We are a regional health authority that supplies arm prostheses through our own fitting centres.
We invite designs for a myoelectric prosthetic hand for adults with a forearm amputation, worn all day under a cosmetic glove.

1. A left hand with five digits, for adult glove size 7 3/4. We need 200 a year.
2. With the fingers straight it reaches no more than 200 mm beyond the arm socket's rim, and it is no wider than 85 mm.
3. It weighs no more than 650 g without the battery.
4. The thumb presses against index and middle finger with 60 N. The hand holds a bar with 100 N, and settles round uneven objects without the wearer choosing a grip.
5. It opens to at least 100 mm between thumb and fingertips, and closes from there to a pinch within 1.5 s.
6. It carries 40 kg on the hooked hand, 20 kg on one hooked finger and 8 kg on one fingertip. Holding a load must not drain the battery.
7. If the power fails, the wearer can let go of an object with the help of the other hand.
8. It fits our arm sockets, which have the usual electric quick disconnect. This takes a coupling of 36.2 mm diameter, with a locking groove 0.6 mm deep at 5.7 mm from the coupling's end, slots for four lugs on 40.6 mm diameter, and a ring of twelve face teeth between 19 and 31 mm diameter. The hand turns in it endlessly by hand and comes off by a deliberate twist.
9. Supply and signals come through the socket's four-band coaxial plug: a 7.2 V lithium pack that gives 5 A at most, and two electrode signals.
10. It must not soil glove or clothing. Our workshops service each hand once a year and must be able to change what wears.

**Design reasoning**

**What the loads ask of a digit**

A finger is 41.5 mm from knuckle to tip joint, and its pad presses 42 mm further on. 8 kg there gives 78 N x 83 mm = 6.5 N m at the knuckle. 20 kg on a hooked finger acts about 33 mm from the knuckle: 196 N x 33 mm = 6.5 N m again. A pinch of 60 N asks 60 N x 56 mm = 3.4 N m of the thumb. So the hand must hold about twice what it must drive, and hold it without current.

**One motor, three digits**

| Choice | Option | At the brief's limits | Result |
|---|---|---|---|
| Drive | A geared motor for each digit | The thumb's 3.4 N m from 11 mN m needs 310:1; each finger's train bears 6.5 N m backwards; three motors weigh 126 g against 42 | Rejected |
| | One motor, self-locking screw, sharing bar | With one fixed ratio, 1,600 N at 8.5 mm in 1.5 s is 9.1 W; at half efficiency 18 W, and the motor gives 13.8 W at most | Rejected |
| | One motor, oil, a cylinder for each digit | Oil shares the force; a valve holds it | Chosen |
| Pump | One stage, 52 mm3 a turn | At 40 bar 16.6 mN m at the motor, rated for 11 | Rejected |
| | One stage, 22 mm3 | 264 motor turns to a pinch: 1.32 s at full speed, without leakage or starting time | Rejected |
| | Both, one dropping out | 112 turns; 7.0 mN m at 40 bar before losses | Chosen |
| Motor | In line with the pump | 40 + 23.4 mm, in 51.5 mm of palm above the board | Rejected |
| | Beside it, with a belt | Both fit under the top plate | Chosen |

**Fast until it touches, then strong**

The motor, 16 mm across and 40 long, turns the pump at half speed through 12 and 24 teeth. Closing to a pinch takes 2.9 cm3. In 1.25 s that needs 5,400 rpm of the motor's 12,000, which leaves room for leakage and starting. From 10 bar a sprung spool sends the large stage back to suction.

The high stage has spur gears 1.5 mm wide. At that width side leakage counts, so the gears and their plate are ground as a set for 0.015 mm of side play.

As the rods move in they displace up to 3 x 28 mm2 x 14 mm = 1.2 cm3. A sprung piston of 16 mm under the pump takes this up in 5.9 mm of its 9.4 mm travel.

**Cylinders in a nylon palm**

| | Finger | Thumb |
|---|---|---|
| Bore and rod, mm | 14, 6 | 15, 6 |
| Pull at 40 bar, N | 500 | 590 |
| Torque on 6.5 mm radius, N m | 3.3 | 3.9 |

The stroke is 14 mm: 75 degrees of knuckle take 8.5 and 70 degrees of tip take 5.5. The hook load pulls 6.5 N m / 6.5 mm = 1,000 N in a finger's rope, which raises 80 bar behind the holding valve.

The oil ways bend between cylinders, pump and valves. Drilled in metal they would need many plugs, so the body is printed in nylon with the ways in it. Printed nylon is porous: it is impregnated with resin, and its bores and seats are cut afterwards. Aluminium liners carry the cylinder pressure, at 8 MPa x 7.5 / 0.71 = 85 MPa.

**Straight tips to pinch, curling tips to grasp**

The rope turns a pulley in the knuckle, and a greased band brake couples pulley and link. A second rope runs from the pulley over a roller on a lever to the tip. Load on the tip swings the lever and tightens the band, so the tip stays straight in a pinch. When an object blocks the link, the band slips and the tip curls. A rigid finger would be simpler, but would touch an uneven object at one place.

The shared pressure lets the return springs set the order of closing: by estimate, the fingers reach their stops just before the thumb meets them. Ring and little finger follow the middle finger through a spring and yield 15 degrees back and, in the half-closed hand, 47 on.

8 kg on a fingertip pulls 78 x 42 / 4.5 = 730 N in the second rope. The ropes, 1.8 and 1.5 mm thick, break at 2,000 and 1,380 N.

**A wrist that turns and lets go**

Twenty 3 mm balls lock into the socket's groove. Two teeth on the hub press down a sleeve by the cam on its rim, and the sleeve drives the balls out. At one angle in the turn the teeth meet notches in the cam and the balls can sink; humps beside the notches take a deliberate twist. The balls hold the coupling in the socket; the hand turns in a crossed roller bearing, 15 x 26 x 5 mm, rated for 11 N m of tilt.

**Current instead of sensors**

The digits have no encoders and no wiring. The board ends a grip at 2 A, which is 40 bar, and the bridge trips at 2.2 A. The valves' leads cross the top plate and go down a channel in the body. The socket's leads have a slack loop, so the hub can come off before it is unplugged.

**Materials and processes for 200 a year**

| Pieces | Material | Process, and what it asks |
|---|---|---|
| Palm body | PA12 | Powder printing; 0.5 mm of stock in seats and bores |
| Covers, guard, follower frame | PA12 | Powder printing |
| Top plate with brackets | Aluminium 7075-T6 | Milled in one; 2 mm deck |
| Lower links | Aluminium A356 | Investment casting; pivots reamed |
| Finger and thumb tips | Stainless 420 | Investment casting, tempered for the rope's seat |
| Pads | Silicone | Compression moulding |
| Pump gears | 42CrMo4 | Hobbed, hardened, ground |
| Pump plates, glands with liners, bearing housing | Aluminium 7075-T6 | Turned, milled |
| Pistons, spools | Stainless 303; equaliser acetal | Turned |
| Knuckle pulleys | Stainless 420 | Turned, milled, hardened |
| Knuckle bushes, rollers, bands | Phosphor bronze | Turned or milled |
| Ball cage, lock ring | Acetal | Turned, milled |

Motor, belt, solenoid valves, coaxial socket, wrist bearing, ropes, seals and screws are bought.

**Assembly and yearly service**

Equaliser, pump, valves, cylinders and motor drop into the body from above, and the top plate closes them in. Digits are built aside and threaded on one knuckle shaft; the thumb has its own. Board and wrist follow, and the pads come last. A hexagon on each rod and a slotted coupling let a rope be changed without drilling. Its pulley is only about seven rope diameters across, to fit the knuckle, so ropes are changed at each service.

**Check against the brief**

One change that this table asks for isn't in the model yet: it still has the single wrist bearing, rated for 11 N m.

| Target | Verdict |
|---|---|
| Left hand, glove size 7 3/4 | Left, with five digits; the palm's girth has still to be compared with the glove's |
| 200 a year | Not shown: tooling is only wax dies and pad moulds, but hours per hand and suppliers' capacity have to be worked out |
| 200 mm long, 85 wide | Met: 180 and 77 mm |
| 650 g | Met: 575 g |
| Pinch 60 N | To be tested: (3.86 - 0.10) N m / 56 mm = 67 N, of which seal and rope friction may take 7. Ending the grip at 1.8 A, or 35 bar, would give 59 N even before friction, so the board's limit is 2 A, where the motor works at about its rated torque. If friction proves to take more in a measured pinch, the limit must rise again before release, and the bridge's 2.2 A leaves little room for that. Whether the thumb's greased clutch holds its tip straight at that force is to be tested: it must hold about 5 N mm for each newton in the second rope, and holds 3.5 at a friction of 0.1 and 16 at 0.3. If it slips, lever or band must change |
| Grip 100 N, uneven objects | To be tested; 154 N before friction if the bar bears at the tip joints |
| Opens 100 mm | The stops allow about 120 mm, square to the palm. Whether the return springs get there, with 32 N mm in a finger and 37 in the thumb, less its cord's friction, against 26 of seal drag and the glove, is to be tested; if not, they need more pull in the open hand, but no more in the shut one, where they set the order of closing |
| Closes in 1.5 s | Met by calculation: 75 degrees at 60 a second, 1.25 s |
| 20 and 40 kg hooked | The fingers' ropes have a factor of 2, the thumb's 1.7, as its cylinder shares the 80 bar, less what the small pulleys cost. 40 kg is missed at the wrist bearing: the tilt is 10 of 11 N m, and the pull of 392 N counts as 0.44 x 392 N x 10.3 mm = 1.8 N m more. If the bearing fails the load drops. Before release the wrist needs a stronger bearing, or a second one along the hub, that carries this load and the fingertip's with a margin, within the 20 mm left in length. It has to be worked out where its fixed ring can sit, as the lock sleeve and its cam fill the room above the housing; a hub 20 mm longer would also raise the fingertip's tilt to 16 N m. Ropes on their pulleys, bearing, ball cage, links, knuckle shaft, top plate and nylon body to be tested |
| 8 kg on a fingertip | The finger's ropes have a factor of 1.9; its links are to be tested. Missed at the wrist bearing: square to the forearm, 78 N x 184 mm = 14 N m against 11, and the face teeth can't be relied on to share it, as they yield when the hand turns |
| Holds without current | Met once each digit bears on an object or its stops, as the cylinders share their oil: the holding valve traps it |
| Release without power | Met for letting go: a spool across the back, pushed 3.5 mm by a finger, vents the cylinders, and a shut finger's spring gives 80 N mm against about 26 of seal drag. Near fully open it gives only 32, so full opening is to be tested |
| Socket, turning, removal | Sizes met: 36.2 mm, balls 0.6 mm out at 5.7 mm, four lugs on 40.6 mm, twelve teeth from 19 to 31 mm; twist to be tested |
| 7.2 V, 5 A, two signals | Met: motor 2.2 A at most, valves 0.6 A |
| No soiling | To be tested: each body is held at 100 bar behind the holding valve; worn rod seals and the clutches' grease need a running trial besides |
| Yearly service | Seals can be changed with the top plate off, brake bands with the digit apart, and the bonded coaxial socket with its hub. Ropes can be changed; their life, and that of the thumb's return spring, is to be tested |

The thumb's return spring is another weak spot. Its hooks reach about 1,220 MPa at 11.7 N, too much for endless full swings, so it is changed with the ropes. A softer one would bring the thumb in before the fingers.

design.py (build123d, millimetres) builds the pieces and their assembly, and ends with product, the parts list, where each made piece names the folder of its shop programs. Its other words: bodies: what moves as one, the first standing still; joins: how the copies of a body hold; joints: a tree, each at 0 in the pose drawn; stops: copies that meet at the end of a range; couples: gears, screws, belts and cables; followers: pushed along until they touch; springs: their two ends; cables: drawn only; order: each copy with the way it comes from, and how far; show: about six seconds of the product at work; stands: false if it is held, hung or bolted down; mounted: what a wall, door or bench holds; yearly: how many are made in a year; spec: the ratings, loads, sizes and flows of such a product; drives: what moves each axis; tools: tool points with their payload; tolerances: datums, sizes and fits that matter, by piece. Part 1 of 4:

FILE: design.py
"""Hydraulic myoelectric hand prosthesis, left, size 7 3/4. z runs up the forearm, +x to the thumb side, +y out of the palm."""

import functools
import math

from build123d import *


# ---------------------------------------------------------------- axes and pose
KNUCKLE_Y, KNUCKLE_Z = -14, 107.5
THUMB_X, THUMB_Y, THUMB_Z = 16.2, 39, 96
FINGER_PITCH = 21
INDEX_X, MIDDLE_X = THUMB_X + FINGER_PITCH / 2, THUMB_X - FINGER_PITCH / 2
FINGER_LENGTH, THUMB_LENGTH = 41.5, 35
INDEX_BEND, MIDDLE_BEND, THUMB_BEND = 27, 28.5, -31.5  # from upright, closing positive
INDEX_CURL, MIDDLE_CURL, THUMB_CURL = 10, 10, 31.5  # of each tip against its lower link
FINGER_OPEN, FINGER_SHUT = -18, 57
THUMB_OPEN, THUMB_SHUT = -73, -3
FINGER_TIP_OPEN, THUMB_TIP_OPEN, TIP_TRAVEL = 0, 16, 70
FOLLOWER_LEAD = 16.5  # ring and little finger stand so far ahead of the middle finger
FOLLOWER_GIVE = (-15, 47)

# ---------------------------------------------------------------- wrist: electric quick disconnect, male half
WRIST_D, FLANGE_Z, PALM_Z = 50, 19.4, 22
FLANGE_PCD, FLANGE_SCREWS = 43, 6
FLANGE_DOWEL_WAY, FLANGE_DOWEL_DEPTH = 150, 5.6  # the hub fits the palm one way only
NECK_D, NECK_Z, COLLAR_D, COLLAR_Z = 37.2, 16.6, 38, 13.5
SPIGOT_D, SPIGOT_Z, CROWN_TOP = 25, 10.4, 2.4
CROWN_D, CROWN_PITCH, CROWN_TEETH, TOOTH_HEIGHT, TOOTH_GAP, TEETH_BORE = 31, 0.75, 12, 1.5, 1.6, 19
SOCKET_D, SOCKET_HEAD, SOCKET_TOP, WEB_Z, SOCKET_ROOM = 12, 14, 14, 12, 20  # it is bonded with epoxy over its whole length
# The hand turns in a crossed roller bearing, which is rated for a tilting moment of 11 N m. The crown is the nut that clamps its inner ring on the hub. Its outer ring is clamped in a housing, which snaps into the ball cage.
BEARING_D, BEARING_OUTER, BEARING_W, BEARING_Z, BEARING_SHOULDERS = 15, 26, 5, 4.3, (18.6, 23)
BEARING_TOP = BEARING_Z + BEARING_W
HOUSING_D, HOUSING_Z, HOUSING_TOP, HOUSING_FLANGE_D, HOUSING_GROOVE = 28.8, 2.6, 10.1, 32.3, (2.55, 3.45)
RETAINER_THREAD, RETAINER_PITCH, RETAINER_RELIEF, RETAINER_SLOT = 27, 0.5, (4.2, 5.1), 0.7
CAGE_D, CAGE_Z, RACE_Z, RACE_TOP = 36.2, 0.5, 7.6, 9.6
RACE_SEAT_D, RACE_SEAT_TOP = 34.2, 8.8  # the race ring is pressed on the cage here
BALLS, BALL_D, BALL_R, BALL_Z, BALL_POCKET = 20, 3, 17.2, 5.7, 3.175
POCKET_R, POCKET_Z, CAGE_SHELF = (16.5, BALL_R), BALL_Z + 0.05, 5.2  # the pockets run inward, so that the balls can sink flush
LOCK_D, LOCK_Z, LOCK_TOP, LOCK_LUG_D, LOCK_LUGS, LOCK_NOTCHES = 38.4, 10.4, 13.4, 40.6, (31, 151, 211, 301), 24
LOCK_NOTCH_W, LOCK_NOTCH_DEPTH, LOCK_NOTCH_WAY, LOCK_RECESS_TOP = 2.6, 0.5, 1, 11.6
# The arm's socket holds the lock ring by its lugs. A twist of the hand brings the hub's two teeth out of their notches in the lock sleeve, which then drives the balls
# 0.6 out into the socket's groove. Each tooth has a track of its own, so both meet their notches once in a turn, as drawn: there the wave spring lifts the sleeve, and
# the hand comes off. A hump guards each notch on both sides: the locked wrist turns with 0.15 N m, and it takes a deliberate 1.3 N m to climb the humps.
SLEEVE_D, SLEEVE_FOOT, SLEEVE_LAND, SLEEVE_SHOULDER = 32.6, 6.45, (6.85, 7.5), 8.3  # its round land backs the balls, and lets it sink further on the humps
SLEEVE_HEAD_D, SLEEVE_HEAD_TOP, SLEEVE_ROOF, KEY_FLAT = 35.4, 12.9, 11.45, 17  # the wave spring bears under its steel head, clear of the lock ring
LOCK_TRAVEL, CAM_HUMP, CAM_ANGLES = 0.8, 0.35, (5.5, 14.5, 18.5, 20)  # the angles end the notch, the ramp, the hump and its steep flank
CAMS = [(0, (14.45, 16.5), (15, 16.2), 2.4), (180, (13, 14.45), (12, 13.9), 1.6)]  # way, radii of the track, radii and width of its tooth
CAM_FLOOR = LOCK_TOP - CAM_HUMP - LOCK_TRAVEL
WAVE_SPRING, WAVE_SEAT, WAVES = (32.8, 36, 0.5), 11.4, 3  # 12 N released, 40 N locked and 52 N on the humps

# ---------------------------------------------------------------- palm
PLATE_Z, PLATE_TOP = 90, 92
FLARE_Z, FLARE = 33.5, 0.36  # the palm leaves the wrist's cylinder as a cone
BACK_Y = -26.5
PALM_WALLS = {  # outward direction: distance from the forearm axis of the upright wall, and of the rim at the top
    -90: (27, 27), -69: (29.4, 29.4), -48: (29.4, 34.6), -24: (32.4, 39.8), 0: (31.8, 42.4), 24: (33.2, 40.4), 47: (32.5, 35),
    90: (25.6, 26), 135: (30, 30), 180: (32, 32), -137: (29.9, 29.9), -112: (29.4, 29.4)}
CREASE = {-66: 72, -56: 63.5, -43: 59.5, -28: 62, -17: 63.5, 0: 61.5, 24: 65, 47: 72}  # direction: the level from which the wall leans out to the rim
WALL_BLEND, CREASE_BLEND = 1.6, 1.5
THENAR_X0 = 2
THENAR = [(44, 12, 23, 5), (55, 21.5, 26.4, 3), (66, 26, 28.6, 1.8), (73, 25.8, 29.8, 1.8), (86.5, 25.4, 41, 8), (90, 25.4, 41, 8)]  # z, side, front, corner
THUMB_SCOOP, TAIL_SCOOP = 10.4, 12.8
BUTTON_D, BUTTON_KEY_D, BUTTON_Z, BUTTON_T = 18.4, 15.4, 48, 1.2
DIMPLE_X, DIMPLE_Z = 10.8, 57.7
COVER_X, COVER_Z, COVER_SCREW_X, COVER_SCREW_Z, COVER_SEAT_Y = -27, 50, -23.5, (57.5, 78.5), -15.3
COVER_RIBS, RIB_PITCH, RIB_Z, RIB_GAP, RIB_FLOOR, RIB_ROOT_R = 5, 7.2, 55.8, 3.8, -30.3, 1
WELL_D, WELL_WALL = 16.4, 0.9  # the body closes the motor's well all round, under the cover
COVER_TAB, COVER_CORNER_R = (3.3, 3.3), 1.8  # a tab's end and sides, from its screw
COVER_GUSSET = 1.9  # joins each tab to the cover, inside the corner
FILL_PORTS = [(37.4, 4, 74), (29.6, 1.5, 47)]  # seats of the filling screws: pressure side, suction side
FILL_SEAT_D, FILL_GROOVE = 7.4, (6.5, 0.75)  # an O-ring under each washer seals round the insert
FILL_BOSS_R, RECESS_R, RECESS_RIM = 5, (6.3, 11.6), 1
GUIDE_Y, GUIDE_Z, GUIDE_D, GUIDE_X = 29.5, 85.2, 6, (3, 25.8)
ANCHOR_X, ANCHOR_Y, ANCHOR_Z, ANCHOR_D, ANCHOR_PIN_X, POCKET_SLANT, POCKET_D, FERRULE_AT = 6.8, 18.3, 41, 2.5, 1, 10, 6, 31.5
FERRULE_LENGTH, FERRULE_TONGUE, FERRULE_EYE = 6, (1.6, 2.8), 1.4
PLATE_SCREWS = [(1, -22), (21.2, -19), (32, 3), (16.3, 22.5), (11, 21.5), (1, 21.5), (-22, 11.5), (-16, -19)]
PLATE_DOWELS, DOWEL_DEPTH = [(-10, -6), (31.5, 10)], 6.1
INSERT_D, INSERT_LENGTH = 3.5, 5
PRINT_STOCK = 0.5  # on the top face and in every bore and seat that is cut after printing
BOARD_ROOM_D, PIN_ROOM_D, PIN_ROOM_TOP = 36, 32, 38.5
BOARD_D, BOARD_TOP, BOARD_T, BOARD_HOLES = 35, 36, 1.6, [(0, 14.5), (12.5, -7), (-12.5, -7)]
PLUGS = {"wrist": (-0.5, 5.3), "motor": (-9.5, 4.5), "stage valve": (2, -11.7), "holding valve": (7.3, -11.7), "button": (-5.7, -13.1)}  # first pins
BOARD_NOTCHES, NOTCH_R = [(-18, 0), (0, -19)], 3.5  # for the leads

# ---------------------------------------------------------------- hydraulics
# Oil: ISO VG 32. The two stages give 22 and 30 mm3 a turn at half the motor's speed; a free closing takes 2.9 cm3, or 112 turns of the motor.
DUCT_D, PUMP_PORT = 2.5, 2  # printed oil ways, which are blown out and flushed from the bores at their ends; the body is then impregnated with resin and leak-tested
TRUNK_AT, VENT_WAY_AT, RISER_X = (0, -20), (-8.4, -13.9), 4.8  # upright ways to the cylinders, the release spool and the stage valve, each in thick nylon
MAIN_CABLE_D, TIP_CABLE_D = 1.8, 1.5  # 7 x 49 stainless rope of 0.07 and 0.055 wire, which breaks at 2000 and 1380 N; prestretched, and changed at each service
SLIDING_GROOVE, GLIDE_T = 1.55, 0.25  # for an O-ring of 1.5 that presses a PTFE glide ring; a piston drags 4 N
STATIC_GROOVE = (0.75, 1.3)  # depth and width for an O-ring of 1
CABLE_R, MAIN_CABLE_X, TIP_CABLE_X, TIP_CABLE_R = 6.5, -4.7, -2.1, 4.5
INDEX_BORE = (INDEX_X + MAIN_CABLE_X, KNUCKLE_Y + CABLE_R)
MIDDLE_BORE = (MIDDLE_X + MAIN_CABLE_X, KNUCKLE_Y + CABLE_R)
THUMB_BORE, THUMB_SINK = (20, 10.4), 4.4  # the thumb's cylinder lies deeper, under its idler
FINGER_BORE_D, THUMB_BORE_D, ROD_D, ROD_BORE, STROKE = 14, 15, 6, 6.1, 14
# Each gland runs on as the cylinder's liner and carries the pressure (85 MPa at 80 bar). The nylon feels it only between two O-rings
GLAND_LENGTH, GLAND_ROOM, GLAND_CUP, LINER_T, LINER_PLAY, LINER_FOOT = 13, 0.15, (9.6, 6), 0.75, 0.04, 0.7
FEED_GROOVE, FEED_PORTS, FEED_PORT_D = (1.2, 2), 4, 2.5
GLAND_SEAL_Z, FEED_Z, ROD_SEAL_Z, FEED_PORT_Z, LINER_SEAL_Z = (z - GLAND_LENGTH for z in (4.1, 1.7, 2, 0.25, -2.2))
PISTON_T, PISTON_HUB, ROD_LENGTH, ROD_THREAD, ROD_FLATS = 4.4, 1, 21.6, 7, (5, 1.8)
COUPLER_LENGTH, COUPLER_SLOT, ROD_SLEEVE = 5.5, 1, (3.2, 10)
ROD_HOLE = COUPLER_LENGTH + ROD_SLEEVE[1]
PISTON_SPARE = 0.8  # at each end of the stroke: it takes up a cable's tolerance and stretch, so that nothing is set
PISTON_OPEN_Z = PLATE_Z - GLAND_LENGTH - PISTON_HUB - PISTON_SPARE
BORE_FLOOR = PISTON_OPEN_Z - PISTON_T - STROKE - PISTON_SPARE
PRESSURE_Z, SUCTION_Z = PLATE_Z + FEED_Z - 0.3, 47
BAR, HOOK_BAR = 40, 80  # working pressure; what 20 kg on one fully hooked finger, or 8 kg on its tip, raises behind the holding valve
TEST_BAR = {"pressure": 1.25 * HOOK_BAR, "high stage": 55, "low stage": 15, "suction": 3}  # each sealed body's leak test, by circuit
MOTOR_AT, MOTOR_D, MOTOR_LENGTH, MOTOR_PCD, MOTOR_SHAFT, MOTOR_BOSS = (-20, -2.1), 16, 40, 12, 2.3, 6
PUMP_AT, PUMP_TURN, PUMP_D = (-8, 13), 140, 18
PUMP_SHAFT, PUMP_BORE, PUMP_PIN, GEAR_BORE, TIP_PLAY = 3.02, 3.07, 3, 3.005, 0.04
PUMP_LEVELS = (66.5, 72.5, 74.5, 80.5, 82, 89.9)  # faces of the five plates
PUMP_OUTLETS, PUMP_INLET = (73.5, 81), 64.3  # levels of the body's ports
PUMP_BOLTS, PUMP_DOWELS, PUMP_DOWEL_Z = [(-3.6, -5.3), (3.6, -5.3), (0, 6.3)], [(-3.6, 5.3), (3.6, 5.3)], (68.5, 86.5)  # the dowels pass through all five plates
LIP_SEAL, STAGE_SEAL, DRAIN_ROOM, DRAIN_AT, DRAIN_D = (7, 2.5), (4.6, 1.3), (6.2, 3.4), (0.8, 1.95), 1  # both seals are drained to the inlet
MODULE, GEAR_TEETH, HELIX, PORT_Y = 0.4, 15, 12, 2.8
GEAR_PLAY, SET_TOLERANCE = {1: 0.03, 3: 0.015}, 0.003
SHAFT_JOINT_Z, TONGUE_W, PUMP_THREAD = 78, 1.14, 5.2
GEAR_X = MODULE * GEAR_TEETH / 2
BELT_PITCH, MOTOR_TEETH, PUMP_TEETH, BELT_W, BELT_T, PULLEY_Z, PULLEY_H, PULLEY_RIM = 2, 12, 24, 3, 0.6, 92.5, 4.6, 0.7
SET_SCREW_Z, MOTOR_FLAT, PUMP_FLAT, MOTOR_FLAT_WAY = 2.6, 0.8, 1.25, 90
BELT_COVER_TOP, BELT_COVER_FEET, FOOT_T = 98.6, [(-21.5, -16.5), (-7, -0.5)], 2
EQUALISER_D, EQUALISER_FLOOR, EQUALISER_Z, EQUALISER_LENGTH, EQUALISER_SEAL = 16, 45.5, 50.5, 10, 5.5
SPOOL_D, SPOOL_ROOT = 4.6, 1.47  # all small valve bores take O-rings of 1 mm cord, stretched 5 % and squeezed 17 % where they slide
CHANGEOVER_AT, CHANGEOVER_Z, CHANGEOVER_LENGTH, CHANGEOVER_LIFT, ADJUSTER_Z = (5.5, 8), 52, 17, 1.5, 80.5
CHANGEOVER_PORTS = (66.2, 61.2)  # from the low stage, to the suction side
VALVES, VALVE_D, VALVE_COIL_Z, VALVE_NOSE_Z, VALVE_PORT_Z, VALVE_SEALS = [(10.5, -19.5), (-8.5, -19.5)], 9, 72, 60, 66, (62, 70)
RELEASE_Y, RELEASE_Z, RELEASE_X, RELEASE_TRAVEL, RELEASE_SEALS = -16.4, 44.5, (-17.7, 14.5), 3.5, (-10.3, 0, 7.3)
RELEASE_PORTS = (3.5, -3.6)  # from the cylinders, to the suction side
# The spool's middle O-ring leaves the bore against the pressure, while the land behind it still shuts the way. Only then does a notch in that land open, and
# the pressure falls across the notch's 0.8 mm2, not across the ring.
RELEASE_LAND, RELEASE_NOTCH = 2.8, (1, 0.7)  # from the ring's middle to the land's end; to the notch's end, and its depth
RELEASE_POCKETS, CAP_D, CAP_LENGTH, CAP_THREAD = (-20.4, 17), 7.6, 6.5, 4.3
WIRE_HOLE, WIRE_HOLE_D, MOTOR_WIRE_HOLE, LEAD_SPREAD = (-14.8, -13.1), 5.6, (-17.5, -1.5), 0.7  # a two-way plug passes each way
WIRE_WAY, BUTTON_WAY = [(*WIRE_HOLE, 68), (-13, -9, 53), (-13.5, -6.5, 46.5), (-16.5, -2, 40)], [(0, -25.8, 44), (0, -16.5, 34.5)]
BUTTON_WAY_W, BUTTON_WAY_H = 5.2, 4  # passes the button's plug, a JST ZH of two ways

# ---------------------------------------------------------------- top plate
BRACKET_X = [(-30.9, -28.9), (14.95, 17.45), (35.95, 38)]
BRACKET_R, BRACKET_FRONT, BRACKET_BACKS, BRACKET_ROOTS = 4.9, 7.6, (-10.3, -13.6, -10.3), (1.6, 3.2, 1.6)
ARM_X, ARM_Y, ARM_TOP, ARM_R = [(4.4, 6.95), (25.45, 28)], (12.4, 45.3), 102.8, 6
FINGER_STOP, THUMB_STOP, STOP_W, STOP_FOOT_Z = (10, 13), (10.6, 18.5), 2.55, 93.5  # posts that end the closing, from each pivot
BACKSTOP_X, BACKSTOP_Y, BACKSTOP_DROP = (-0.7, 3.2), (0.6, 6), 7.7  # blocks that take a finger's barrel when it is forced open, from its pivot
PLATE_FRONT = 26
IDLER_R, IDLER_Z, IDLER_PIN, PUNCH_D, EAR_X, EAR_END = 5.7, 99.3, 4, 2.5, (14, 16.6), 19.3  # the pin is punched out through the left arm
IDLER_Y = THUMB_BORE[1] + IDLER_R
EAR_RIB_Y = (-5, 3)  # the rib to the ear starts inside the middle bracket, and widens beyond the middle finger's reach
KEY_ROOM = 7.8  # round each rod, for the slit box key that holds it while its cable is changed
POST_Y, POST_Z, POST_D, POST_END, POST_HOOKS = 26.5, 95, 2.5, 33.4, (31.6, 9.9)
GUARD_Y, GUARD_TOP, GUARD_T, GUARD_SCREWS, GUARD_SCREW_Z = (6.3, 28.5), 107, 1.5, (20, 25.5), 100.7

# ---------------------------------------------------------------- digits, in each link's frame: y to the palm, z along the link
SHAFT_D, SHAFT_THREAD, BUSH_D, BUSH_FLANGE_D, BUSH_FLANGE = 6, 9, 8, 10.6, 0.4
BARREL_W, CHEEK_T, BARREL_WALLS, BUSH_BORE = 17.4, 2, (1.3, 1.5), 6.07
PULLEY_W, KNUCKLE_RIM, NIPPLE_D, NIPPLE_AT, NIPPLE_ANGLE, NIPPLE_EAR = 13, 7.2, 4, 7.45, 152, (2.7, 8.2, 1)  # the angle holds with the tip open
BARREL = [(0, 0, 8.9), (0, 2.2, 10.4)]
SHANK_W, SHANK_T, SHANK_R, CORE_W, CORE_T, CORE_R, ROOT_BLEND = 14, 13.2, 6, 10.9, 9.8, 3.8, 3
FORK_W, FORK_SLOT, FORK_R, HOOD_END, FORK_LIP = 15, 11.4, 7, 1, -3.3
FORK_HEEL, FORK_EDGE_R = (6, 3), 2.4  # each cheek runs out into the shank as a drop
WINDOW_Y, WINDOW_TOP = 2.8, 21.8
SIDE_HOLE, SIDE_HOLE_D, SIDE_HOLE_FLOOR = (-4.3, 20.9), 2, 2.8
LEVER_AT, LEVER_BOSS_R, LEVER_R, LEVER_X = (8.6, 9.5), 3.7, 3.5, (-0.7, 0.7, 5, 6.5)
SPACER_D, LEVER_PIN_D, LEVER_PIN_END, TIP_PIN_END, LEVER_SCREW_PROUD = 6.6, 5, 8.25, 6.8, 0.2  # both pins lie in reamed holes of the cheeks
ROLLER_X, ROLLER_AT, ROLLER_R, ROLLER_W, ROLLER_PIN_D = -2.4, (2.6, 16.6), 4.5, 3.2, 3
LEVER_HORN, LEVER_LUG = (8.2, 19.8), (10.7, 16.5)
FINGER_TAIL, THUMB_TAIL = (18, 12, 2.1, 2), (-44, 10.5, 1.7, 1.2)  # angle from straight back and radius of the hole, radius of the end, the hole
HOOK_X, PEG_END = 5.9, 4.9  # a finger's return spring hangs on a peg inside the tail, clear of the bracket
PEG_SEAT_R, POST_SEAT_R = 0.55, 0.65  # the floors of the grooves that its hooks lie in
FINGER_LUG, THUMB_RIB = (-6.6, -3.6), [(9.2, 4.2, 1), (6.6, 6, 0.9)]
CATCH_X, CATCH_Z, TOOTH_X, TOOTH_Y = -11.6, (14, 19.5), -3.7, 7.8  # the middle link's catch, and the followers' tooth that lands on it when they are pushed back
PIN_D, SMALL_PIN_D, DOWEL_SLIP = 4, 2, 2.02
# The clutch is a simple band brake, greased. Its tight end hangs on the lever's own pivot, so no friction locks it. From 0.1 to 0.3 of friction it holds 3.5 to 16 N mm
# in closing for each newton in the second cable, which keeps the tip straight in a pinch, and 2.4 to 5.1 in opening, where the tip's spring draws with 6.5.
# With 8 kg on a fingertip its ends carry 800 and 1060 N
DRUM_R, BAND_T, BAND_X, SLACK_LEAVE = 6.1, 1, (1, 5), 134
TIGHT_LEAVE = math.degrees(math.atan2(LEVER_AT[1], LEVER_AT[0]) - math.acos((DRUM_R + BAND_T / 2) / math.hypot(*LEVER_AT)))
EYE_NECK, BAND_BLOCK, BLOCK_HALF, BAND_THREAD, BAND_SCREW, FORK_FLOOR = (5.5, 0.8), (4.2, 9.6), 1.9, 4.2, 2.5, -2.1
HUB_W, HUB_R, HUB_SLOT, SLOT_ROOF, STUB_Y, STUB_R = 10.9, 4.6, 8.2, 6.1, -2.2, 4.2
COLLAR, COLLAR_FOOT, COLLAR_TOP = (10.6, 8.8, 2.6), 4.2, 9.5  # under the pad
TIP_PULLEY_X, TIP_CABLE_LEAVE, END_BALL_D, END_SEAT = -2.95, 70, 3.2, 5.4
# Pegs: z, back, front of an oval that is 0.9 as wide as deep. Each pad is stretched over its peg with silicone adhesive
FINGER_PEG = [(22, -4.2, 1.6), (37, -2.6, 1.6), (43, -1.7, 1.6), (44, -1.3, 1.2)]
THUMB_PEG = [(16, -6, -0.6), (26.4, -6, -2.4), (27.4, -5.6, -2.8)]
WAIST, WAIST_DEPTH = (6.3, 10.3, 10.6), 0.6  # from the peg's root
TIP_WIRE, TIP_COIL_R, TIP_TURNS, TIP_PITCH, TIP_COIL_X, TIP_LEGS, TIP_LEG_ANGLES = 0.9, 5.2, 5, -0.92, 3.5, (9, 6.5), (184.5, 150)
COIL_ROOM, VISOR_T = TIP_COIL_R + TIP_WIRE / 2 + 0.3, 1.25  # the hub's radius over the spring, and its wall there
TIP_PRELOAD = 68
COUPLING_WIRE, COUPLING_COIL_R, COUPLING_TURNS, COUPLING_PITCH, COUPLING_X, COUPLING_BEND = 1.5, 7.2, 4.5, 1.6, -5.2, 2.5
COUPLING_LEG, COUPLING_ENDS = 5, (2.5, -17.5)
FOLLOWER_X, RING_PLATE_X = (-28.5, -14), -18
RING_X, RING_ROOT, RING_STUB = -12.6, 24, (-6, 48)
RING_NECK = [(2, -18, -8.4, -8.5, 5, 0.6), (16, -18, -8.4, -10.4, 0.2, 0.6), (19, -17.8, -8.5, -10.6, -0.4, 1.6), (21.5, -17.4, -8.5, -10.8, -0.7, 2.8), (24, -17.2, -8.2, -11, -1, 3.6)]  # z, sides, back, front, corner
LITTLE_X, LITTLE_ROOT, LITTLE_STUB = -27.4, 12, (-1, 34)
PAD_GAP, PAD_LIP, PAD_LIP_R, PAD_GRIP, PAD_EDGE_R, FINGER_BROW, THUMB_BROW = 0.35, -4.8, 1.4, 0.25, 1, 6.2, 7.2
# Pads: z, back, front, half width; the last row is the end of the dome
FINGER_PAD = [(-6, -9, 6.4, 7.2), (2, -9.8, 6, 7.6), (10, -10.4, 5.2, 7.7), (20, -10.4, 4.2, 7.6), (30, -9, 5.2, 7.3), (38, -7, 5.8, 6.6), (43, -5.4, 5.6, 5.7), (50,)]
THUMB_PAD = [(-6, -9.6, 6, 7.4), (2, -10.2, 5.8, 7.8), (10, -10.8, 5.4, 7.9), (17, -11.2, 4.6, 7.7), (23, -11.4, 2.8, 6.9), (26, -11.4, 1.4, 6.3), (32.4,)]
RING_PAD = [(24, -12.4, 1.4, 7), (33, -13, 1.4, 7.5), (41, -12.8, 1.8, 7.6), (48, -11.2, 4.4, 7.6), (56, -7.4, 8.4, 7.2), (63, -2.6, 11.4, 6.4), (70,)]
LITTLE_PAD = [(12, -7.4, 5.6, 6.5), (21, -8.6, 4.4, 6.9), (30, -7.4, 6.8, 6.9), (39, -4.8, 10, 6.8), (47, -0.4, 14, 6.4), (52, 3.4, 16.2, 5.8), (58,)]

TAP_DRILLS, DRILL_UNDER, SLOT_W = {1.6: 1.25, 2: 1.6, 2.5: 2.05, 3: 2.5, 4: 3.3, 6: 5}, 2, 1.2
ALLOY, CAST, STAINLESS, HARD_STAINLESS, BRONZE, STEEL = "aluminium 7075-T6", "aluminium A356", "stainless steel 303", "stainless steel 420", "phosphor bronze", "alloy steel 42CrMo4"
BOTTOM = (Align.CENTER, Align.CENTER, Align.MIN)
TOP = (Align.CENTER, Align.CENTER, Align.MAX)
ALONG_X = Rot(0, 90, 0)  # a turned piece's z along +x
AGAINST_X = Rot(0, -90, 0)
FLIP = Rot(180, 0, 0)


# ---------------------------------------------------------------- modelling aids
def polar(r, degrees):
    return r * math.cos(math.radians(degrees)), r * math.sin(math.radians(degrees))


def spun(point, degrees):
    c, s = polar(1, degrees)
    return point[0] * c - point[1] * s, point[0] * s + point[1] * c


def rod(start, end, d):
    way = Vector(end) - Vector(start)
    return Solid.make_cylinder(d / 2, way.length, Plane(start, z_dir=way))


def rod_x(x0, x1, y, z, d):
    return rod((x0, y, z), (x1, y, z), d)


def rod_z(x, y, z0, z1, d):
    return rod((x, y, z0), (x, y, z1), d)


def block(x0, x1, y0, y1, z0, z1):
    return Solid.make_box(x1 - x0, y1 - y0, z1 - z0, Plane((x0, y0, z0)))


def outline(points):
    return Face(Wire.make_polygon([Vector(*p) for p in points]))


def half_section(points):
    """The profile of a turned piece, as (radius, z)."""
    return outline([(r, 0, z) for r, z in points])


def seen_from_side(x, face):
    """A sketch in (y, z), set up at x."""
    return Plane.YZ.offset(x) * face


def slab(x0, x1, face):
    return Solid.extrude(seen_from_side(x0, face), (x1 - x0, 0, 0))


def wrapped(circles):
    """The outline of a band round circles (u, v, radius), listed counter-clockwise."""
    normals = []
    for a, b in zip(circles, circles[1:] + circles[:1]):
        normals.append(math.degrees(math.atan2(b[1] - a[1], b[0] - a[0]) - math.acos((a[2] - b[2]) / math.dist(a[:2], b[:2]))))
    on = lambda c, angle: Vector(*c[:2]) + Vector(*polar(c[2], angle))
    edges = []
    for k, c in enumerate(circles):
        came, goes = normals[k - 1], normals[k]
        edges.append(Edge.make_three_point_arc(on(c, came), on(c, came + (goes - came) % 360 / 2), on(c, goes)))
        edges.append(Edge.make_line(on(c, goes), on(circles[(k + 1) % len(circles)], goes)))
    return Face(Wire(edges))


def rounded(points, radii):
    """A polygon with a radius at each corner (0 leaves it sharp)."""
    face = outline(points)
    for point, r in zip(points, radii):
        if r:
            face = face.fillet_2d(r, [face.vertices().sort_by_distance(point)[0]])
    return face


def sector(r, start, end):
    a, b = Vector(*polar(r, start)), Vector(*polar(r, end))
    return Face(Wire([Edge.make_line((0, 0), a), Edge.make_three_point_arc(a, Vector(*polar(r, (start + end) / 2)), b), Edge.make_line(b, (0, 0))]))


def countersunk(at, way, d, head, depth):
    """A hole with its 90 degree countersink, from the face at `at` along `way`."""
    tool = Solid.revolve(half_section([(0, -0.5), (head / 2 + 0.5, -0.5), (d / 2, (head - d) / 2), (d / 2, depth), (0, depth)]), 360, Axis.Z)
    return Plane(at, z_dir=way) * tool


def drilled(start, end, d):
    """A blind hole, which ends in the drill's point."""
    way = Vector(end) - Vector(start)
    return Plane(start, z_dir=way) * Solid.revolve(half_section([(0, 0), (d / 2, 0), (d / 2, way.length), (0, way.length + 0.3 * d)]), 360, Axis.Z)


def duct(points, d=DUCT_D):
    """A passage through points, with a round chamber at each turn."""
    return [rod(a, b, d) for a, b in zip(points, points[1:])] + [Pos(*p) * Rot(17, 23, 0) * Solid.make_sphere(d / 2 + 0.15) for p in points[1:-1]]


def groove(r_top, r_root, z, width):
    """Four profile points of an O-ring groove, going up."""
    return [(r_top, z - width / 2), (r_root, z - width / 2), (r_root, z + width / 2), (r_top, z + width / 2)]


def rope_groove(rim, cable_r, cable_d, z):
    """Profile points of a groove whose sloped corners cradle the rope, going up."""
    root, half, slope = cable_r - cable_d / 2, cable_d / 2 + 0.05, round(0.27 * cable_d, 1)
    return [(rim, z - half), (root + slope, z - half), (root, z - half + slope), (root, z + half - slope), (root + slope, z + half), (rim, z + half)]


def tapped(d, face, depth, way, under=DRILL_UNDER):
    """Profile points of a blind tapped hole, from the face to the axis; the drill goes on under the thread."""
    core = TAP_DRILLS[d] / 2
    return [(r, face + way * z) for r, z in ((d / 2, 0), (d / 2, depth), (core, depth), (core, depth + under), (0, depth + under + 0.6 * core))]


def between(levels, values, z):
    """A smooth curve through values that never overshoots them."""
    z = min(max(z, levels[0]), levels[-1])
    rates = [(b - a) / (q - p) for p, q, a, b in zip(levels, levels[1:], values, values[1:])]
    slopes = [rates[0], *(2 * a * b / (a + b) if a * b > 0 else 0 for a, b in zip(rates, rates[1:])), rates[-1]]
    k = min(sum(z >= level for level in levels) - 1, len(rates) - 1)
    h = levels[k + 1] - levels[k]
    t = (z - levels[k]) / h
    return (1 + 2 * t) * (1 - t) ** 2 * values[k] + t * (1 - t) ** 2 * h * slopes[k] + t * t * (3 - 2 * t) * values[k + 1] + t * t * (t - 1) * h * slopes[k + 1]


def blended_min(a, b, blend):
    return min(a, b) - max(blend - abs(a - b), 0) ** 2 / (4 * blend)


def closed_curve(points):
    return Wire([Edge.make_spline(points, periodic=True, parameters=list(range(len(points) + 1)))])


def palm_radius(angle, z):
    upright, rim = 99, 99
    for way, distances in PALM_WALLS.items():
        facing = math.cos(math.radians(angle - way))
        if facing > 0.4:
            upright, rim = (blended_min(r, d / facing, WALL_BLEND) for r, d in zip((upright, rim), distances))
    crease = between(list(CREASE), list(CREASE.values()), (angle + 180) % 360 - 180)
    wall = upright + (rim - upright) * blended_min(0, crease - z, CREASE_BLEND) / (crease - PLATE_Z)
    return max(blended_min(WRIST_D / 2 - FLARE * blended_min(0, FLARE_Z - z, 4), wall, WALL_BLEND), WRIST_D / 2)


def palm_section(z):
    return closed_curve([Vector(*polar(palm_radius(a, z), a), z) for a in range(75, 435, 5)])


def release_recess():
    """Room for a fingertip round a cap of the release spool, seen from the side."""
    small, large = RECESS_R
    centre = Pos(RELEASE_Y, RELEASE_Z)
    return centre * (sector(small, 0, 90) + Pos(small - large, 0) * sector(large, -90, 0) + outline([(0, 0), (0, small), (-20, small), (-20, -large), (small - large, -large), (small - large, 0)]))


@functools.cache
def palm_skin():
    """The outer body of the palm, from which body and side cover are cut."""
    with BuildPart() as skin:
        add(Solid.make_loft([palm_section(PALM_Z + (PLATE_Z - PALM_Z) * k / 34) for k in range(35)]))
        add(block(-40, 40, BACK_Y - 5, BACK_Y, 0, 100), mode=Mode.SUBTRACT)  # flat back
        for floor, outside in zip(RELEASE_POCKETS, (-40, 40)):
            add(slab(floor, outside, release_recess()), mode=Mode.SUBTRACT)
            fillet(skin.edges(Select.LAST).filter_by(GeomType.BSPLINE).filter_by(lambda e: abs(e.center().X - floor) > 0.05), RECESS_RIM)
    return skin.part.solid()


def thenar():
    """The ball of the thumb."""
    sections = [Pos(0, 0, z) * rounded([(THENAR_X0, 8), (side, 8), (side, front - corner), (side - corner, front), (THENAR_X0, front)], (0, 0, 2, 2, 2.5)).outer_wire() for z, side, front, corner in THENAR]
    return Solid.make_loft(sections, ruled=True)


def pad_skin(rows, foot_r=0):
    """A finger pad through its rows, closed by a dome that follows their drift."""
    *rows, (end,) = rows
    levels, back, front, half = zip(*rows)
    drift = (back[-1] + front[-1] - back[-2] - front[-2]) / 2 / (levels[-1] - levels[-2])
    count = round((levels[-1] - levels[0]) / 3)
    stations = [(z, *(between(levels, column, z) for column in (back, front, half))) for z in (levels[0] + (levels[-1] - levels[0]) * k / count for k in range(count + 1))]
    if foot_r:
        z0, y0, y1, w = stations[0]
        stations[:1] = [(z0 + foot_r * (1 - c), y0 + foot_r * (1 - s), y1 - foot_r * (1 - s), w - foot_r * (1 - s)) for c, s in (polar(1, a) for a in (0, 45, 90))]
    z0, y0, y1, w = stations[-1]
    start = 20  # the dome sets in at the slope of the last rows
    for angle in (36, 51, 65, 77, 86):
        size = math.cos(math.radians(angle)) / math.cos(math.radians(start))
        rise = (end - z0) * (math.sin(math.radians(angle)) - math.sin(math.radians(start))) / (1 - math.sin(math.radians(start)))
        middle = (y0 + y1) / 2 + drift * rise
        stations.append((z0 + rise, middle - (y1 - y0) / 2 * size, middle + (y1 - y0) / 2 * size, w * size))
    oval = lambda z, y0, y1, w: closed_curve([Vector(w * c, (y0 + y1) / 2 + (y1 - y0) / 2 * s, z) for c, s in (polar(1, a) for a in range(90, 450, 30))])
    return Solid.make_loft([oval(*station) for station in stations])


def oval(x, z, back, front):
    deep = (front - back) / 2
    return Wire([Edge.make_ellipse(deep, 0.9 * deep, Plane((x, (back + front) / 2, z), x_dir=(0, 1, 0), z_dir=(0, 0, 1)))])


def stub(x, root, rows, grip=0, under=0):
    """The oval peg that carries a pad, with its waist; it rises straight to its first row. With a grip it is the pad's bore, which has no waist."""
    _, back, front = rows[0]
    necked = [(z, back + less, front - less) for z, less in ((root - under, 0), (root + WAIST[0], 0), (root + WAIST[1], 0 if grip else WAIST_DEPTH), (root + WAIST[2], 0))]
    return Solid.make_loft([oval(x, z, back + grip, front - grip) for z, back, front in (*necked, *rows)], ruled=True)


def follower_stub(x, root, peg, grip=0, under=0):
    y, end = peg
    return stub(x, root, [(end - 1, y - STUB_R, y + STUB_R), (end, y - STUB_R + 1, y + STUB_R - 1)], grip, under)


# ---------------------------------------------------------------- wrist
def flange_holes():
    return [polar(FLANGE_PCD / 2, 360 * k / FLANGE_SCREWS) for k in range(FLANGE_SCREWS)]


FLANGE_DOWEL = polar(FLANGE_PCD / 2, FLANGE_DOWEL_WAY)
TOOTH_REACH = max(tooth[1] for _, _, tooth, _ in CAMS)


def hub_section(toothed=False):
    """With the teeth it is the turned blank, in which they are still a ring."""
    pilot, stem, shoulder, spigot, bore, seat = BOARD_ROOM_D / 2 - 0.1, BEARING_D / 2, BEARING_SHOULDERS[0] / 2, SPIGOT_D / 2, SOCKET_D / 2 + 0.05, SOCKET_HEAD / 2 + 0.1
    foot = [(spigot, CAM_FLOOR), (TOOTH_REACH, CAM_FLOOR), (TOOTH_REACH, COLLAR_Z)] if toothed else [(spigot, COLLAR_Z)]
    return [
        (bore, 0), (stem - 0.5, 0), (stem, 0.5), (stem, BEARING_TOP), (shoulder, BEARING_TOP), (shoulder, SPIGOT_Z), (spigot - 0.3, SPIGOT_Z), (spigot, SPIGOT_Z + 0.3),
        *foot, (COLLAR_D / 2, COLLAR_Z), (COLLAR_D / 2, NECK_Z), (NECK_D / 2, NECK_Z), (NECK_D / 2, FLANGE_Z),
        (WRIST_D / 2 - 0.3, FLANGE_Z), (WRIST_D / 2, FLANGE_Z + 0.3), (WRIST_D / 2, PALM_Z), (pilot, PALM_Z), (pilot, PALM_Z + 1.1), (pilot - 0.4, PALM_Z + 1.5), (pilot - 1.6, PALM_Z + 1.5),
        (pilot - 1.6, COLLAR_Z + 2), (SOCKET_ROOM / 2, COLLAR_Z + 2), (SOCKET_ROOM / 2, SOCKET_TOP), (seat, SOCKET_TOP), (seat, WEB_Z), (bore + 0.4, WEB_Z), (bore, WEB_Z - 0.4)]


def make_wrist_hub():
    with BuildPart() as hub:
        revolve(half_section(hub_section()), Axis.Z)
        with BuildSketch(Plane.XY.offset(COLLAR_Z)) as teeth:  # they press the lock sleeve down
            Circle(SPIGOT_D / 2)
            add([Rot(0, 0, way) * outline([(root, -w / 2), (20, -w / 2), (20, w / 2), (root, w / 2)]) & Face(Wire.make_circle(reach)) for way, _, (root, reach), w in CAMS])
            fillet(teeth.vertices().filter_by(lambda v: math.hypot(v.X, v.Y) < SPIGOT_D / 2 + 0.01 and v.X < 0), 1.2)
            Circle(SPIGOT_D / 2 - 1, mode=Mode.SUBTRACT)
        extrude(amount=CAM_FLOOR - COLLAR_Z)
        add([*(rod_z(x, y, FLANGE_Z, PALM_Z, 2.9) for x, y in flange_holes()), rod_z(*FLANGE_DOWEL, FLANGE_Z, PALM_Z, SMALL_PIN_D + 0.1)], mode=Mode.SUBTRACT)
    return hub.part


def make_race_ring():
    """Closes the balls' pockets, and seats the wave spring."""
    bore, seat, floor = SLEEVE_D / 2 + 0.05, RACE_SEAT_D / 2 - 0.045, RACE_SEAT_TOP + 0.1
    with BuildPart() as ring:
        revolve(half_section([(bore, floor), (seat, floor), (seat, RACE_Z + 0.2), (seat + 0.2, RACE_Z), (CAGE_D / 2, RACE_Z), (CAGE_D / 2, RACE_TOP), (bore, RACE_TOP)]), Axis.Z)
    return ring.part


def housing_section():
    tube, flange, seat, lip, thread = HOUSING_D / 2, HOUSING_FLANGE_D / 2, BEARING_OUTER / 2, BEARING_SHOULDERS[1] / 2, RETAINER_THREAD / 2
    top, (start, end) = HOUSING_GROOVE[1], RETAINER_RELIEF
    return [(thread, HOUSING_Z), (flange, HOUSING_Z), (flange, top - 0.2), (flange - 0.2, top), (tube, top), (tube, HOUSING_TOP - 0.4), (tube - 0.4, HOUSING_TOP), (lip, HOUSING_TOP), (lip, BEARING_TOP),
            (seat, BEARING_TOP), (seat, end), (thread + 0.05, end), (thread + 0.05, start), (thread, start)]


def make_bearing_housing():
    """Carries the wrist bearing's outer ring, and guides the lock sleeve."""
    with BuildPart() as housing:
        revolve(half_section(housing_section()), Axis.Z)
    return housing.part

def retainer_section():
    bore, thread = BEARING_SHOULDERS[1] / 2, RETAINER_THREAD / 2
    return [(bore, HOUSING_Z), (thread, HOUSING_Z), (thread, BEARING_Z - 0.3), (thread - 0.3, BEARING_Z), (bore, BEARING_Z)]


def make_bearing_retainer():
    """A slotted ring nut, which clamps the outer ring with thread lock."""
    with BuildPart() as retainer:
        revolve(half_section(retainer_section()), Axis.Z)
        add(block(-RETAINER_THREAD, RETAINER_THREAD, -SLOT_W / 2, SLOT_W / 2, HOUSING_Z, HOUSING_Z + RETAINER_SLOT), mode=Mode.SUBTRACT)
    return retainer.part


def bearing_ring(seat_d, hand):
    """A ring of the wrist bearing, from its seat to the rollers."""
    seat, race, edge = seat_d / 2, (BEARING_D + BEARING_OUTER) / 4 - hand * 0.25, 0.25
    with BuildPart() as part:
        revolve(half_section([(race, 0), (seat + hand * edge, 0), (seat, edge), (seat, BEARING_W - edge), (seat + hand * edge, BEARING_W), (race, BEARING_W)]), Axis.Z)
    return part.part


def sleeve_section():
    bore, guide, outer, head, land, rim, cam = HOUSING_D / 2 + 0.05, SPIGOT_D / 2 + 0.05, SLEEVE_D / 2, SLEEVE_HEAD_D / 2, BALL_R - BALL_D / 2 - 0.02, CAMS[1][1][0], CAMS[0][1][1]
    return [(bore, SLEEVE_FOOT), (land - 0.5, SLEEVE_FOOT), *((land, z) for z in SLEEVE_LAND), (outer, SLEEVE_SHOULDER), (outer, WAVE_SEAT), (head, WAVE_SEAT), (head, SLEEVE_HEAD_TOP - 0.3),
            (head - 0.3, SLEEVE_HEAD_TOP), (cam, SLEEVE_HEAD_TOP), (cam, LOCK_TOP), (rim, LOCK_TOP), (rim, CAM_FLOOR - 0.1), (guide, CAM_FLOOR - 0.1), (guide, SLEEVE_ROOF), (bore, SLEEVE_ROOF)]


def cam_profile(track, tooth):
    """Offset and level of a track, from the middle of its notch outward."""
    r = max(track[0], tooth[0])
    return [(polar(r, a)[1], z) for a, z in zip(CAM_ANGLES, (CAM_FLOOR, LOCK_TOP, LOCK_TOP, LOCK_TOP - CAM_HUMP))]


def make_lock_sleeve():
    """It slides on the bearing's housing and the hub's spigot, greased. Its foot backs the balls, its upper rim is the cam, and a flat keys the lock ring to it."""
    running, over = LOCK_TOP - CAM_HUMP, LOCK_TOP + 1
    with BuildPart() as sleeve:
        revolve(half_section(sleeve_section()), Axis.Z)
        for way, track, tooth, _ in CAMS:
            half = [*cam_profile(track, tooth), (20, running), (20, over)]
            air = slab(0, 20, outline([*half, *((-y, z) for y, z in half[::-1])])).fuse(block(-20, 0, -20, 20, running, over))
            add(Rot(0, 0, way) * air & rod_z(0, 0, CAM_FLOOR, over, 2 * track[1]).cut(rod_z(0, 0, CAM_FLOOR, over, 2 * track[0])), mode=Mode.SUBTRACT)
        add(block(-10, 10, KEY_FLAT, 20, WAVE_SEAT - 0.1, over), mode=Mode.SUBTRACT)
    return sleeve.part


def make_wave_spring():
    bore, outer, t = WAVE_SPRING
    rise = (WAVE_SEAT - RACE_TOP - t) / 2
    edge = lambda r, a: Edge.make_spline([Vector(*polar(r, b), RACE_TOP + rise * (1 - polar(1, WAVES * b)[0])) for b in (a + 7.5 * k for k in range(25))])
    with BuildPart() as spring:
        add([Solid.extrude(Face.make_surface_from_curves(edge(bore / 2, a), edge(outer / 2, a)), (0, 0, t)) for a in (0, 180)])
    return spring.part


def ball_places(r):
    return [polar(r, 9 + 360 * k / BALLS) for k in range(BALLS)]


def make_ball_cage():
    bore, recess, room, r = HOUSING_D / 2 + 0.05, CROWN_D / 2 + 0.15, SLEEVE_D / 2 + 0.1, BALL_POCKET / 2
    with BuildPart() as pocket:
        with BuildSketch(Plane.XY.offset(POCKET_Z - r)):
            with Locations((sum(POCKET_R) / 2, 0)):
                SlotCenterToCenter(POCKET_R[1] - POCKET_R[0], BALL_POCKET)
        extrude(amount=5)
        fillet(pocket.edges().group_by(Axis.Z)[0], r - 0.01)
    with BuildPart() as cage:
        revolve(half_section([(recess + 0.45, CAGE_Z), (CAGE_D / 2 - 0.3, CAGE_Z), (CAGE_D / 2, CAGE_Z + 0.3), (CAGE_D / 2, RACE_Z), (RACE_SEAT_D / 2, RACE_Z), (RACE_SEAT_D / 2, RACE_SEAT_TOP),
                              (room, RACE_SEAT_TOP), (room, CAGE_SHELF), (bore, CAGE_SHELF), (bore, HOUSING_GROOVE[1]), *((HOUSING_FLANGE_D / 2 + 0.05, z) for z in HOUSING_GROOVE[::-1]),
                              (recess, HOUSING_GROOVE[0]), (recess, CAGE_Z + 1)]), Axis.Z)
        add([Rot(0, 0, math.degrees(math.atan2(y, x))) * pocket.part for x, y in ball_places(BALL_R)], mode=Mode.SUBTRACT)
    return cage.part


def make_lock_ring():
    with BuildPart() as ring:
        with BuildSketch(Plane.XY.offset(LOCK_Z)):
            Circle(LOCK_D / 2)
            add([sector(LOCK_LUG_D / 2, a - 8, a + 8) for a in LOCK_LUGS])
            add(Face(Wire.make_circle(SLEEVE_HEAD_D / 2 - 0.04)) - outline([(-10, KEY_FLAT), (10, KEY_FLAT), (10, 20), (-10, 20)]), mode=Mode.SUBTRACT)
        extrude(amount=LOCK_TOP - LOCK_Z)
        add(rod_z(0, 0, LOCK_Z, LOCK_RECESS_TOP, WAVE_SPRING[1] + 0.4), mode=Mode.SUBTRACT)  # room for the wave spring
        with BuildSketch(Plane.XY.offset(LOCK_TOP)):
            with PolarLocations(LOCK_D / 2, LOCK_NOTCHES, start_angle=LOCK_NOTCH_WAY):
                Rectangle(6, LOCK_NOTCH_W)
        extrude(amount=-LOCK_NOTCH_DEPTH, mode=Mode.SUBTRACT)
    return ring.part


def crown_section():
    thread, shoulder = BEARING_D / 2, BEARING_SHOULDERS[0] / 2
    return [(thread, TOOTH_HEIGHT), (TEETH_BORE / 2, TOOTH_HEIGHT), (TEETH_BORE / 2, 0), (CROWN_D / 2, 0), (CROWN_D / 2, CROWN_TOP), (shoulder + 1.2, CROWN_TOP), (shoulder + 1.2, BEARING_Z - 1.2),
            (shoulder, BEARING_Z), (thread, BEARING_Z)]


def make_wrist_crown():
    """It is tightened by its teeth, with thread lock."""
    half = TOOTH_GAP / 2
    gap = slab(TEETH_BORE / 2 - 1, CROWN_D, outline([(-half, TOOTH_HEIGHT), (-half - TOOTH_HEIGHT, 0), (half + TOOTH_HEIGHT, 0), (half, TOOTH_HEIGHT)]))
    with BuildPart() as crown:
        revolve(half_section(crown_section()), Axis.Z)
        add([Rot(0, 0, 360 * k / CROWN_TEETH) * gap for k in range(CROWN_TEETH)], mode=Mode.SUBTRACT)
    return crown.part


def make_coaxial_socket():
    r, head = SOCKET_D / 2, SOCKET_HEAD / 2
    with BuildPart() as socket:
        revolve(half_section([(3.2, 0.3), (r - 0.4, 0.3), (r, 0.7), (r, WEB_Z), (head, WEB_Z), (head, SOCKET_TOP - 0.4), (head - 0.4, SOCKET_TOP), (0, SOCKET_TOP), (0, 11), (1.5, 11), (1.5, 7), (3.2, 7)]), Axis.Z)
    return socket.part


# ---------------------------------------------------------------- palm
def cylinders():
    """Place, bore, and how much deeper each lies."""
    return [(INDEX_BORE, FINGER_BORE_D, 0), (MIDDLE_BORE, FINGER_BORE_D, 0), (THUMB_BORE, THUMB_BORE_D, THUMB_SINK)]


def wide_bores():
    """Place, diameter and floor of the seats of the liners, the pump and the equaliser."""
    liners = [(at, d + 2 * LINER_T, BORE_FLOOR + LINER_FOOT - sink) for at, d, sink in cylinders()]
    return [*liners, (PUMP_AT, PUMP_D, PUMP_LEVELS[0]), (PUMP_AT, EQUALISER_D, EQUALISER_FLOOR)]


def valve_bores():
    return [(CHANGEOVER_AT, SPOOL_D, CHANGEOVER_Z), *((at, SPOOL_D, VALVE_NOSE_Z - 0.5) for at in VALVES), *((at, VALVE_D + 0.3, VALVE_COIL_Z) for at in VALVES)]


def liner_grooves():
    """Place, diameter and level of the groove for the O-ring under each cylinder's ports."""
    return [(at, d + 2 * (LINER_T - LINER_PLAY + STATIC_GROOVE[0]), PLATE_Z + LINER_SEAL_Z - sink) for at, d, sink in cylinders()]


def pocket_point(s):
    """A point on the axis of the thumb spring's pocket."""
    return ANCHOR_X, ANCHOR_Y + polar(s, 90 - POCKET_SLANT)[0], ANCHOR_Z + polar(s, 90 - POCKET_SLANT)[1]


def oil_ways():
    """The printed passages, by circuit. Both check valves pass oil freely from nose to side."""
    (cx, cy), (stage, hold), mid = CHANGEOVER_AT, VALVES, (INDEX_BORE[0] + MIDDLE_BORE[0]) / 2
    feed_z, pilot_z, (low_z, bypass_z), (low_out, high_out) = VALVE_NOSE_Z - 3, CHANGEOVER_Z + 1.3, CHANGEOVER_PORTS, PUMP_OUTLETS
    (_, fill_y, fill_z), gallery_y, (vent_x, dump_x) = FILL_PORTS[0], FILL_PORTS[1][1], RELEASE_PORTS
    riser, fork = (RISER_X, stage[1]), (29.5, fill_y, fill_z)
    return {
        "high stage": [
            [(*PUMP_AT, high_out), (4.8, 14, high_out), (4.8, 14, pilot_z), (cx, cy, pilot_z)],
            [(cx, cy, pilot_z), (mid, 0.5, pilot_z), (mid, -11, pilot_z - 1), (4.5, -18, pilot_z - 0.5), (*riser, feed_z), (*hold, feed_z), (*hold, VALVE_NOSE_Z + 1)],
            [(*riser, feed_z), (*riser, VALVE_PORT_Z), (*stage, VALVE_PORT_Z)]],
        "low stage": [
            [(*PUMP_AT, low_out), (-0.7, 4.3, low_out), (cx, 2.8, low_z), (mid, 0, low_z), (mid, -13, feed_z + 1), (*stage, feed_z), (*stage, VALVE_NOSE_Z + 1)],
            [(cx, 2.8, low_z), (cx, cy, low_z)]],
        "pressure": [
            [(*hold, VALVE_PORT_Z), (*TRUNK_AT, VALVE_PORT_Z), (*TRUNK_AT, PRESSURE_Z), (*MIDDLE_BORE, PRESSURE_Z)], [(*MIDDLE_BORE, PRESSURE_Z), (*INDEX_BORE, PRESSURE_Z)],
            [(*INDEX_BORE, PRESSURE_Z), (29, 0.3, PRESSURE_Z), fork, (*THUMB_BORE, PRESSURE_Z - THUMB_SINK)], [(FILL_PORTS[0][0] - 4, fill_y, fill_z), fork],
            [(*hold, VALVE_PORT_Z), (*VENT_WAY_AT, VALVE_PORT_Z), (*VENT_WAY_AT, 51), (vent_x, -11, 48.5), (vent_x, RELEASE_Y, RELEASE_Z)]],
        "suction": [
            [(*PUMP_AT, PUMP_INLET), (PUMP_AT[0], gallery_y, PUMP_INLET), (PUMP_AT[0], gallery_y, SUCTION_Z), (FILL_PORTS[1][0] - 4, gallery_y, SUCTION_Z)],
            *([(x, gallery_y, SUCTION_Z), (x, y + math.copysign(3, -y), BORE_FLOOR - sink + 1)] for (x, y), _, sink in cylinders()),
            [(dump_x, gallery_y, SUCTION_Z), (dump_x, -8, RELEASE_Z), (dump_x, RELEASE_Y, RELEASE_Z)],
            [(cx, cy, bypass_z), (2, 9.3, bypass_z), (-2, 10.8, PUMP_INLET)]],
    }


def gallery(d, half=2.2, flat=1.1, relief=0.5):
    """A ring chamber with sloped ends, so that a seal passes a port without being cut."""
    r = d / 2
    return Solid.revolve(half_section([(0, -half), (r - 0.1, -half), (r + relief, -flat), (r + relief, flat), (r - 0.1, half), (0, half)]), 360, Axis.Z)


def lead_in(d, depth=1.1, relief=0.45):
    """The cone by which a seal enters a bore, whose mouth is at z = 0."""
    return Solid.revolve(half_section([(0, -depth), (d / 2 - 0.05, -depth), (d / 2 + relief, 0), (0, 0)]), 360, Axis.Z)


def notch(x, y, z0, z1, r):
    """Reaches in from the little finger's side as far as x, and from the back as far as y; its inner corners are round."""
    return Solid.extrude(Plane.XZ.offset(30) * rounded([(-40, z0), (x, z0), (x, z1), (-40, z1)], (0, r, r, 0)), (0, 30 + y, 0))


def cover_room(gap):
    """Where the side cover and its two tabs lie."""
    end, half = (size + gap for size in COVER_TAB)
    tabs = [notch(COVER_SCREW_X + end, COVER_SEAT_Y, z - half, z + half, COVER_CORNER_R + gap) for z in COVER_SCREW_Z]
    leg = COVER_GUSSET + gap * math.sqrt(2)
    corner = outline([(COVER_X - 1, COVER_SEAT_Y - 1), (COVER_X + leg + 1, COVER_SEAT_Y - 1), (COVER_X - 1, COVER_SEAT_Y + leg + 1)])
    gussets = [Solid.extrude(Pos(0, 0, z - half) * corner, (0, 0, 2 * half)) for z in COVER_SCREW_Z]
    return notch(COVER_X + gap, 30, COVER_Z - gap, PLATE_Z + 5, COVER_CORNER_R + gap).fuse(*tabs, *gussets)


def motor_well(wall=0):
    return rod_z(*MOTOR_AT, PLATE_Z - MOTOR_LENGTH - 0.3 - wall, PLATE_Z + 1, WELL_D + 2 * wall)


def wire_window():
    """Opens the way of the valves' leads into the motor's well and the hole under it, where they run side by side."""
    frames = []
    for (*at, z), into in zip(WIRE_WAY, (MOTOR_AT, MOTOR_AT, MOTOR_WIRE_HOLE)):
        start, way = Vector(*at, z), (Vector(into) - Vector(at)).normalized()
        side, reach = way.cross(Vector(0, 0, 1)) * (WIRE_HOLE_D / 2 - 0.2), way * (math.dist(at, into) - 1)
        frames.append(Wire.make_polygon([start + side, start + side + reach, start - side + reach, start - side]))
    return Solid.make_loft(frames, ruled=True)


def filling_boss():
    """A pad that runs up into the leaning wall."""
    x, y, z = FILL_PORTS[0]
    pad = slab(x - 8, x, wrapped([(y, z, FILL_BOSS_R), (y, z + 2 * FILL_BOSS_R, FILL_BOSS_R)]))
    return pad.fillet(1.2, pad.faces().sort_by(Axis.X)[-1].edges())
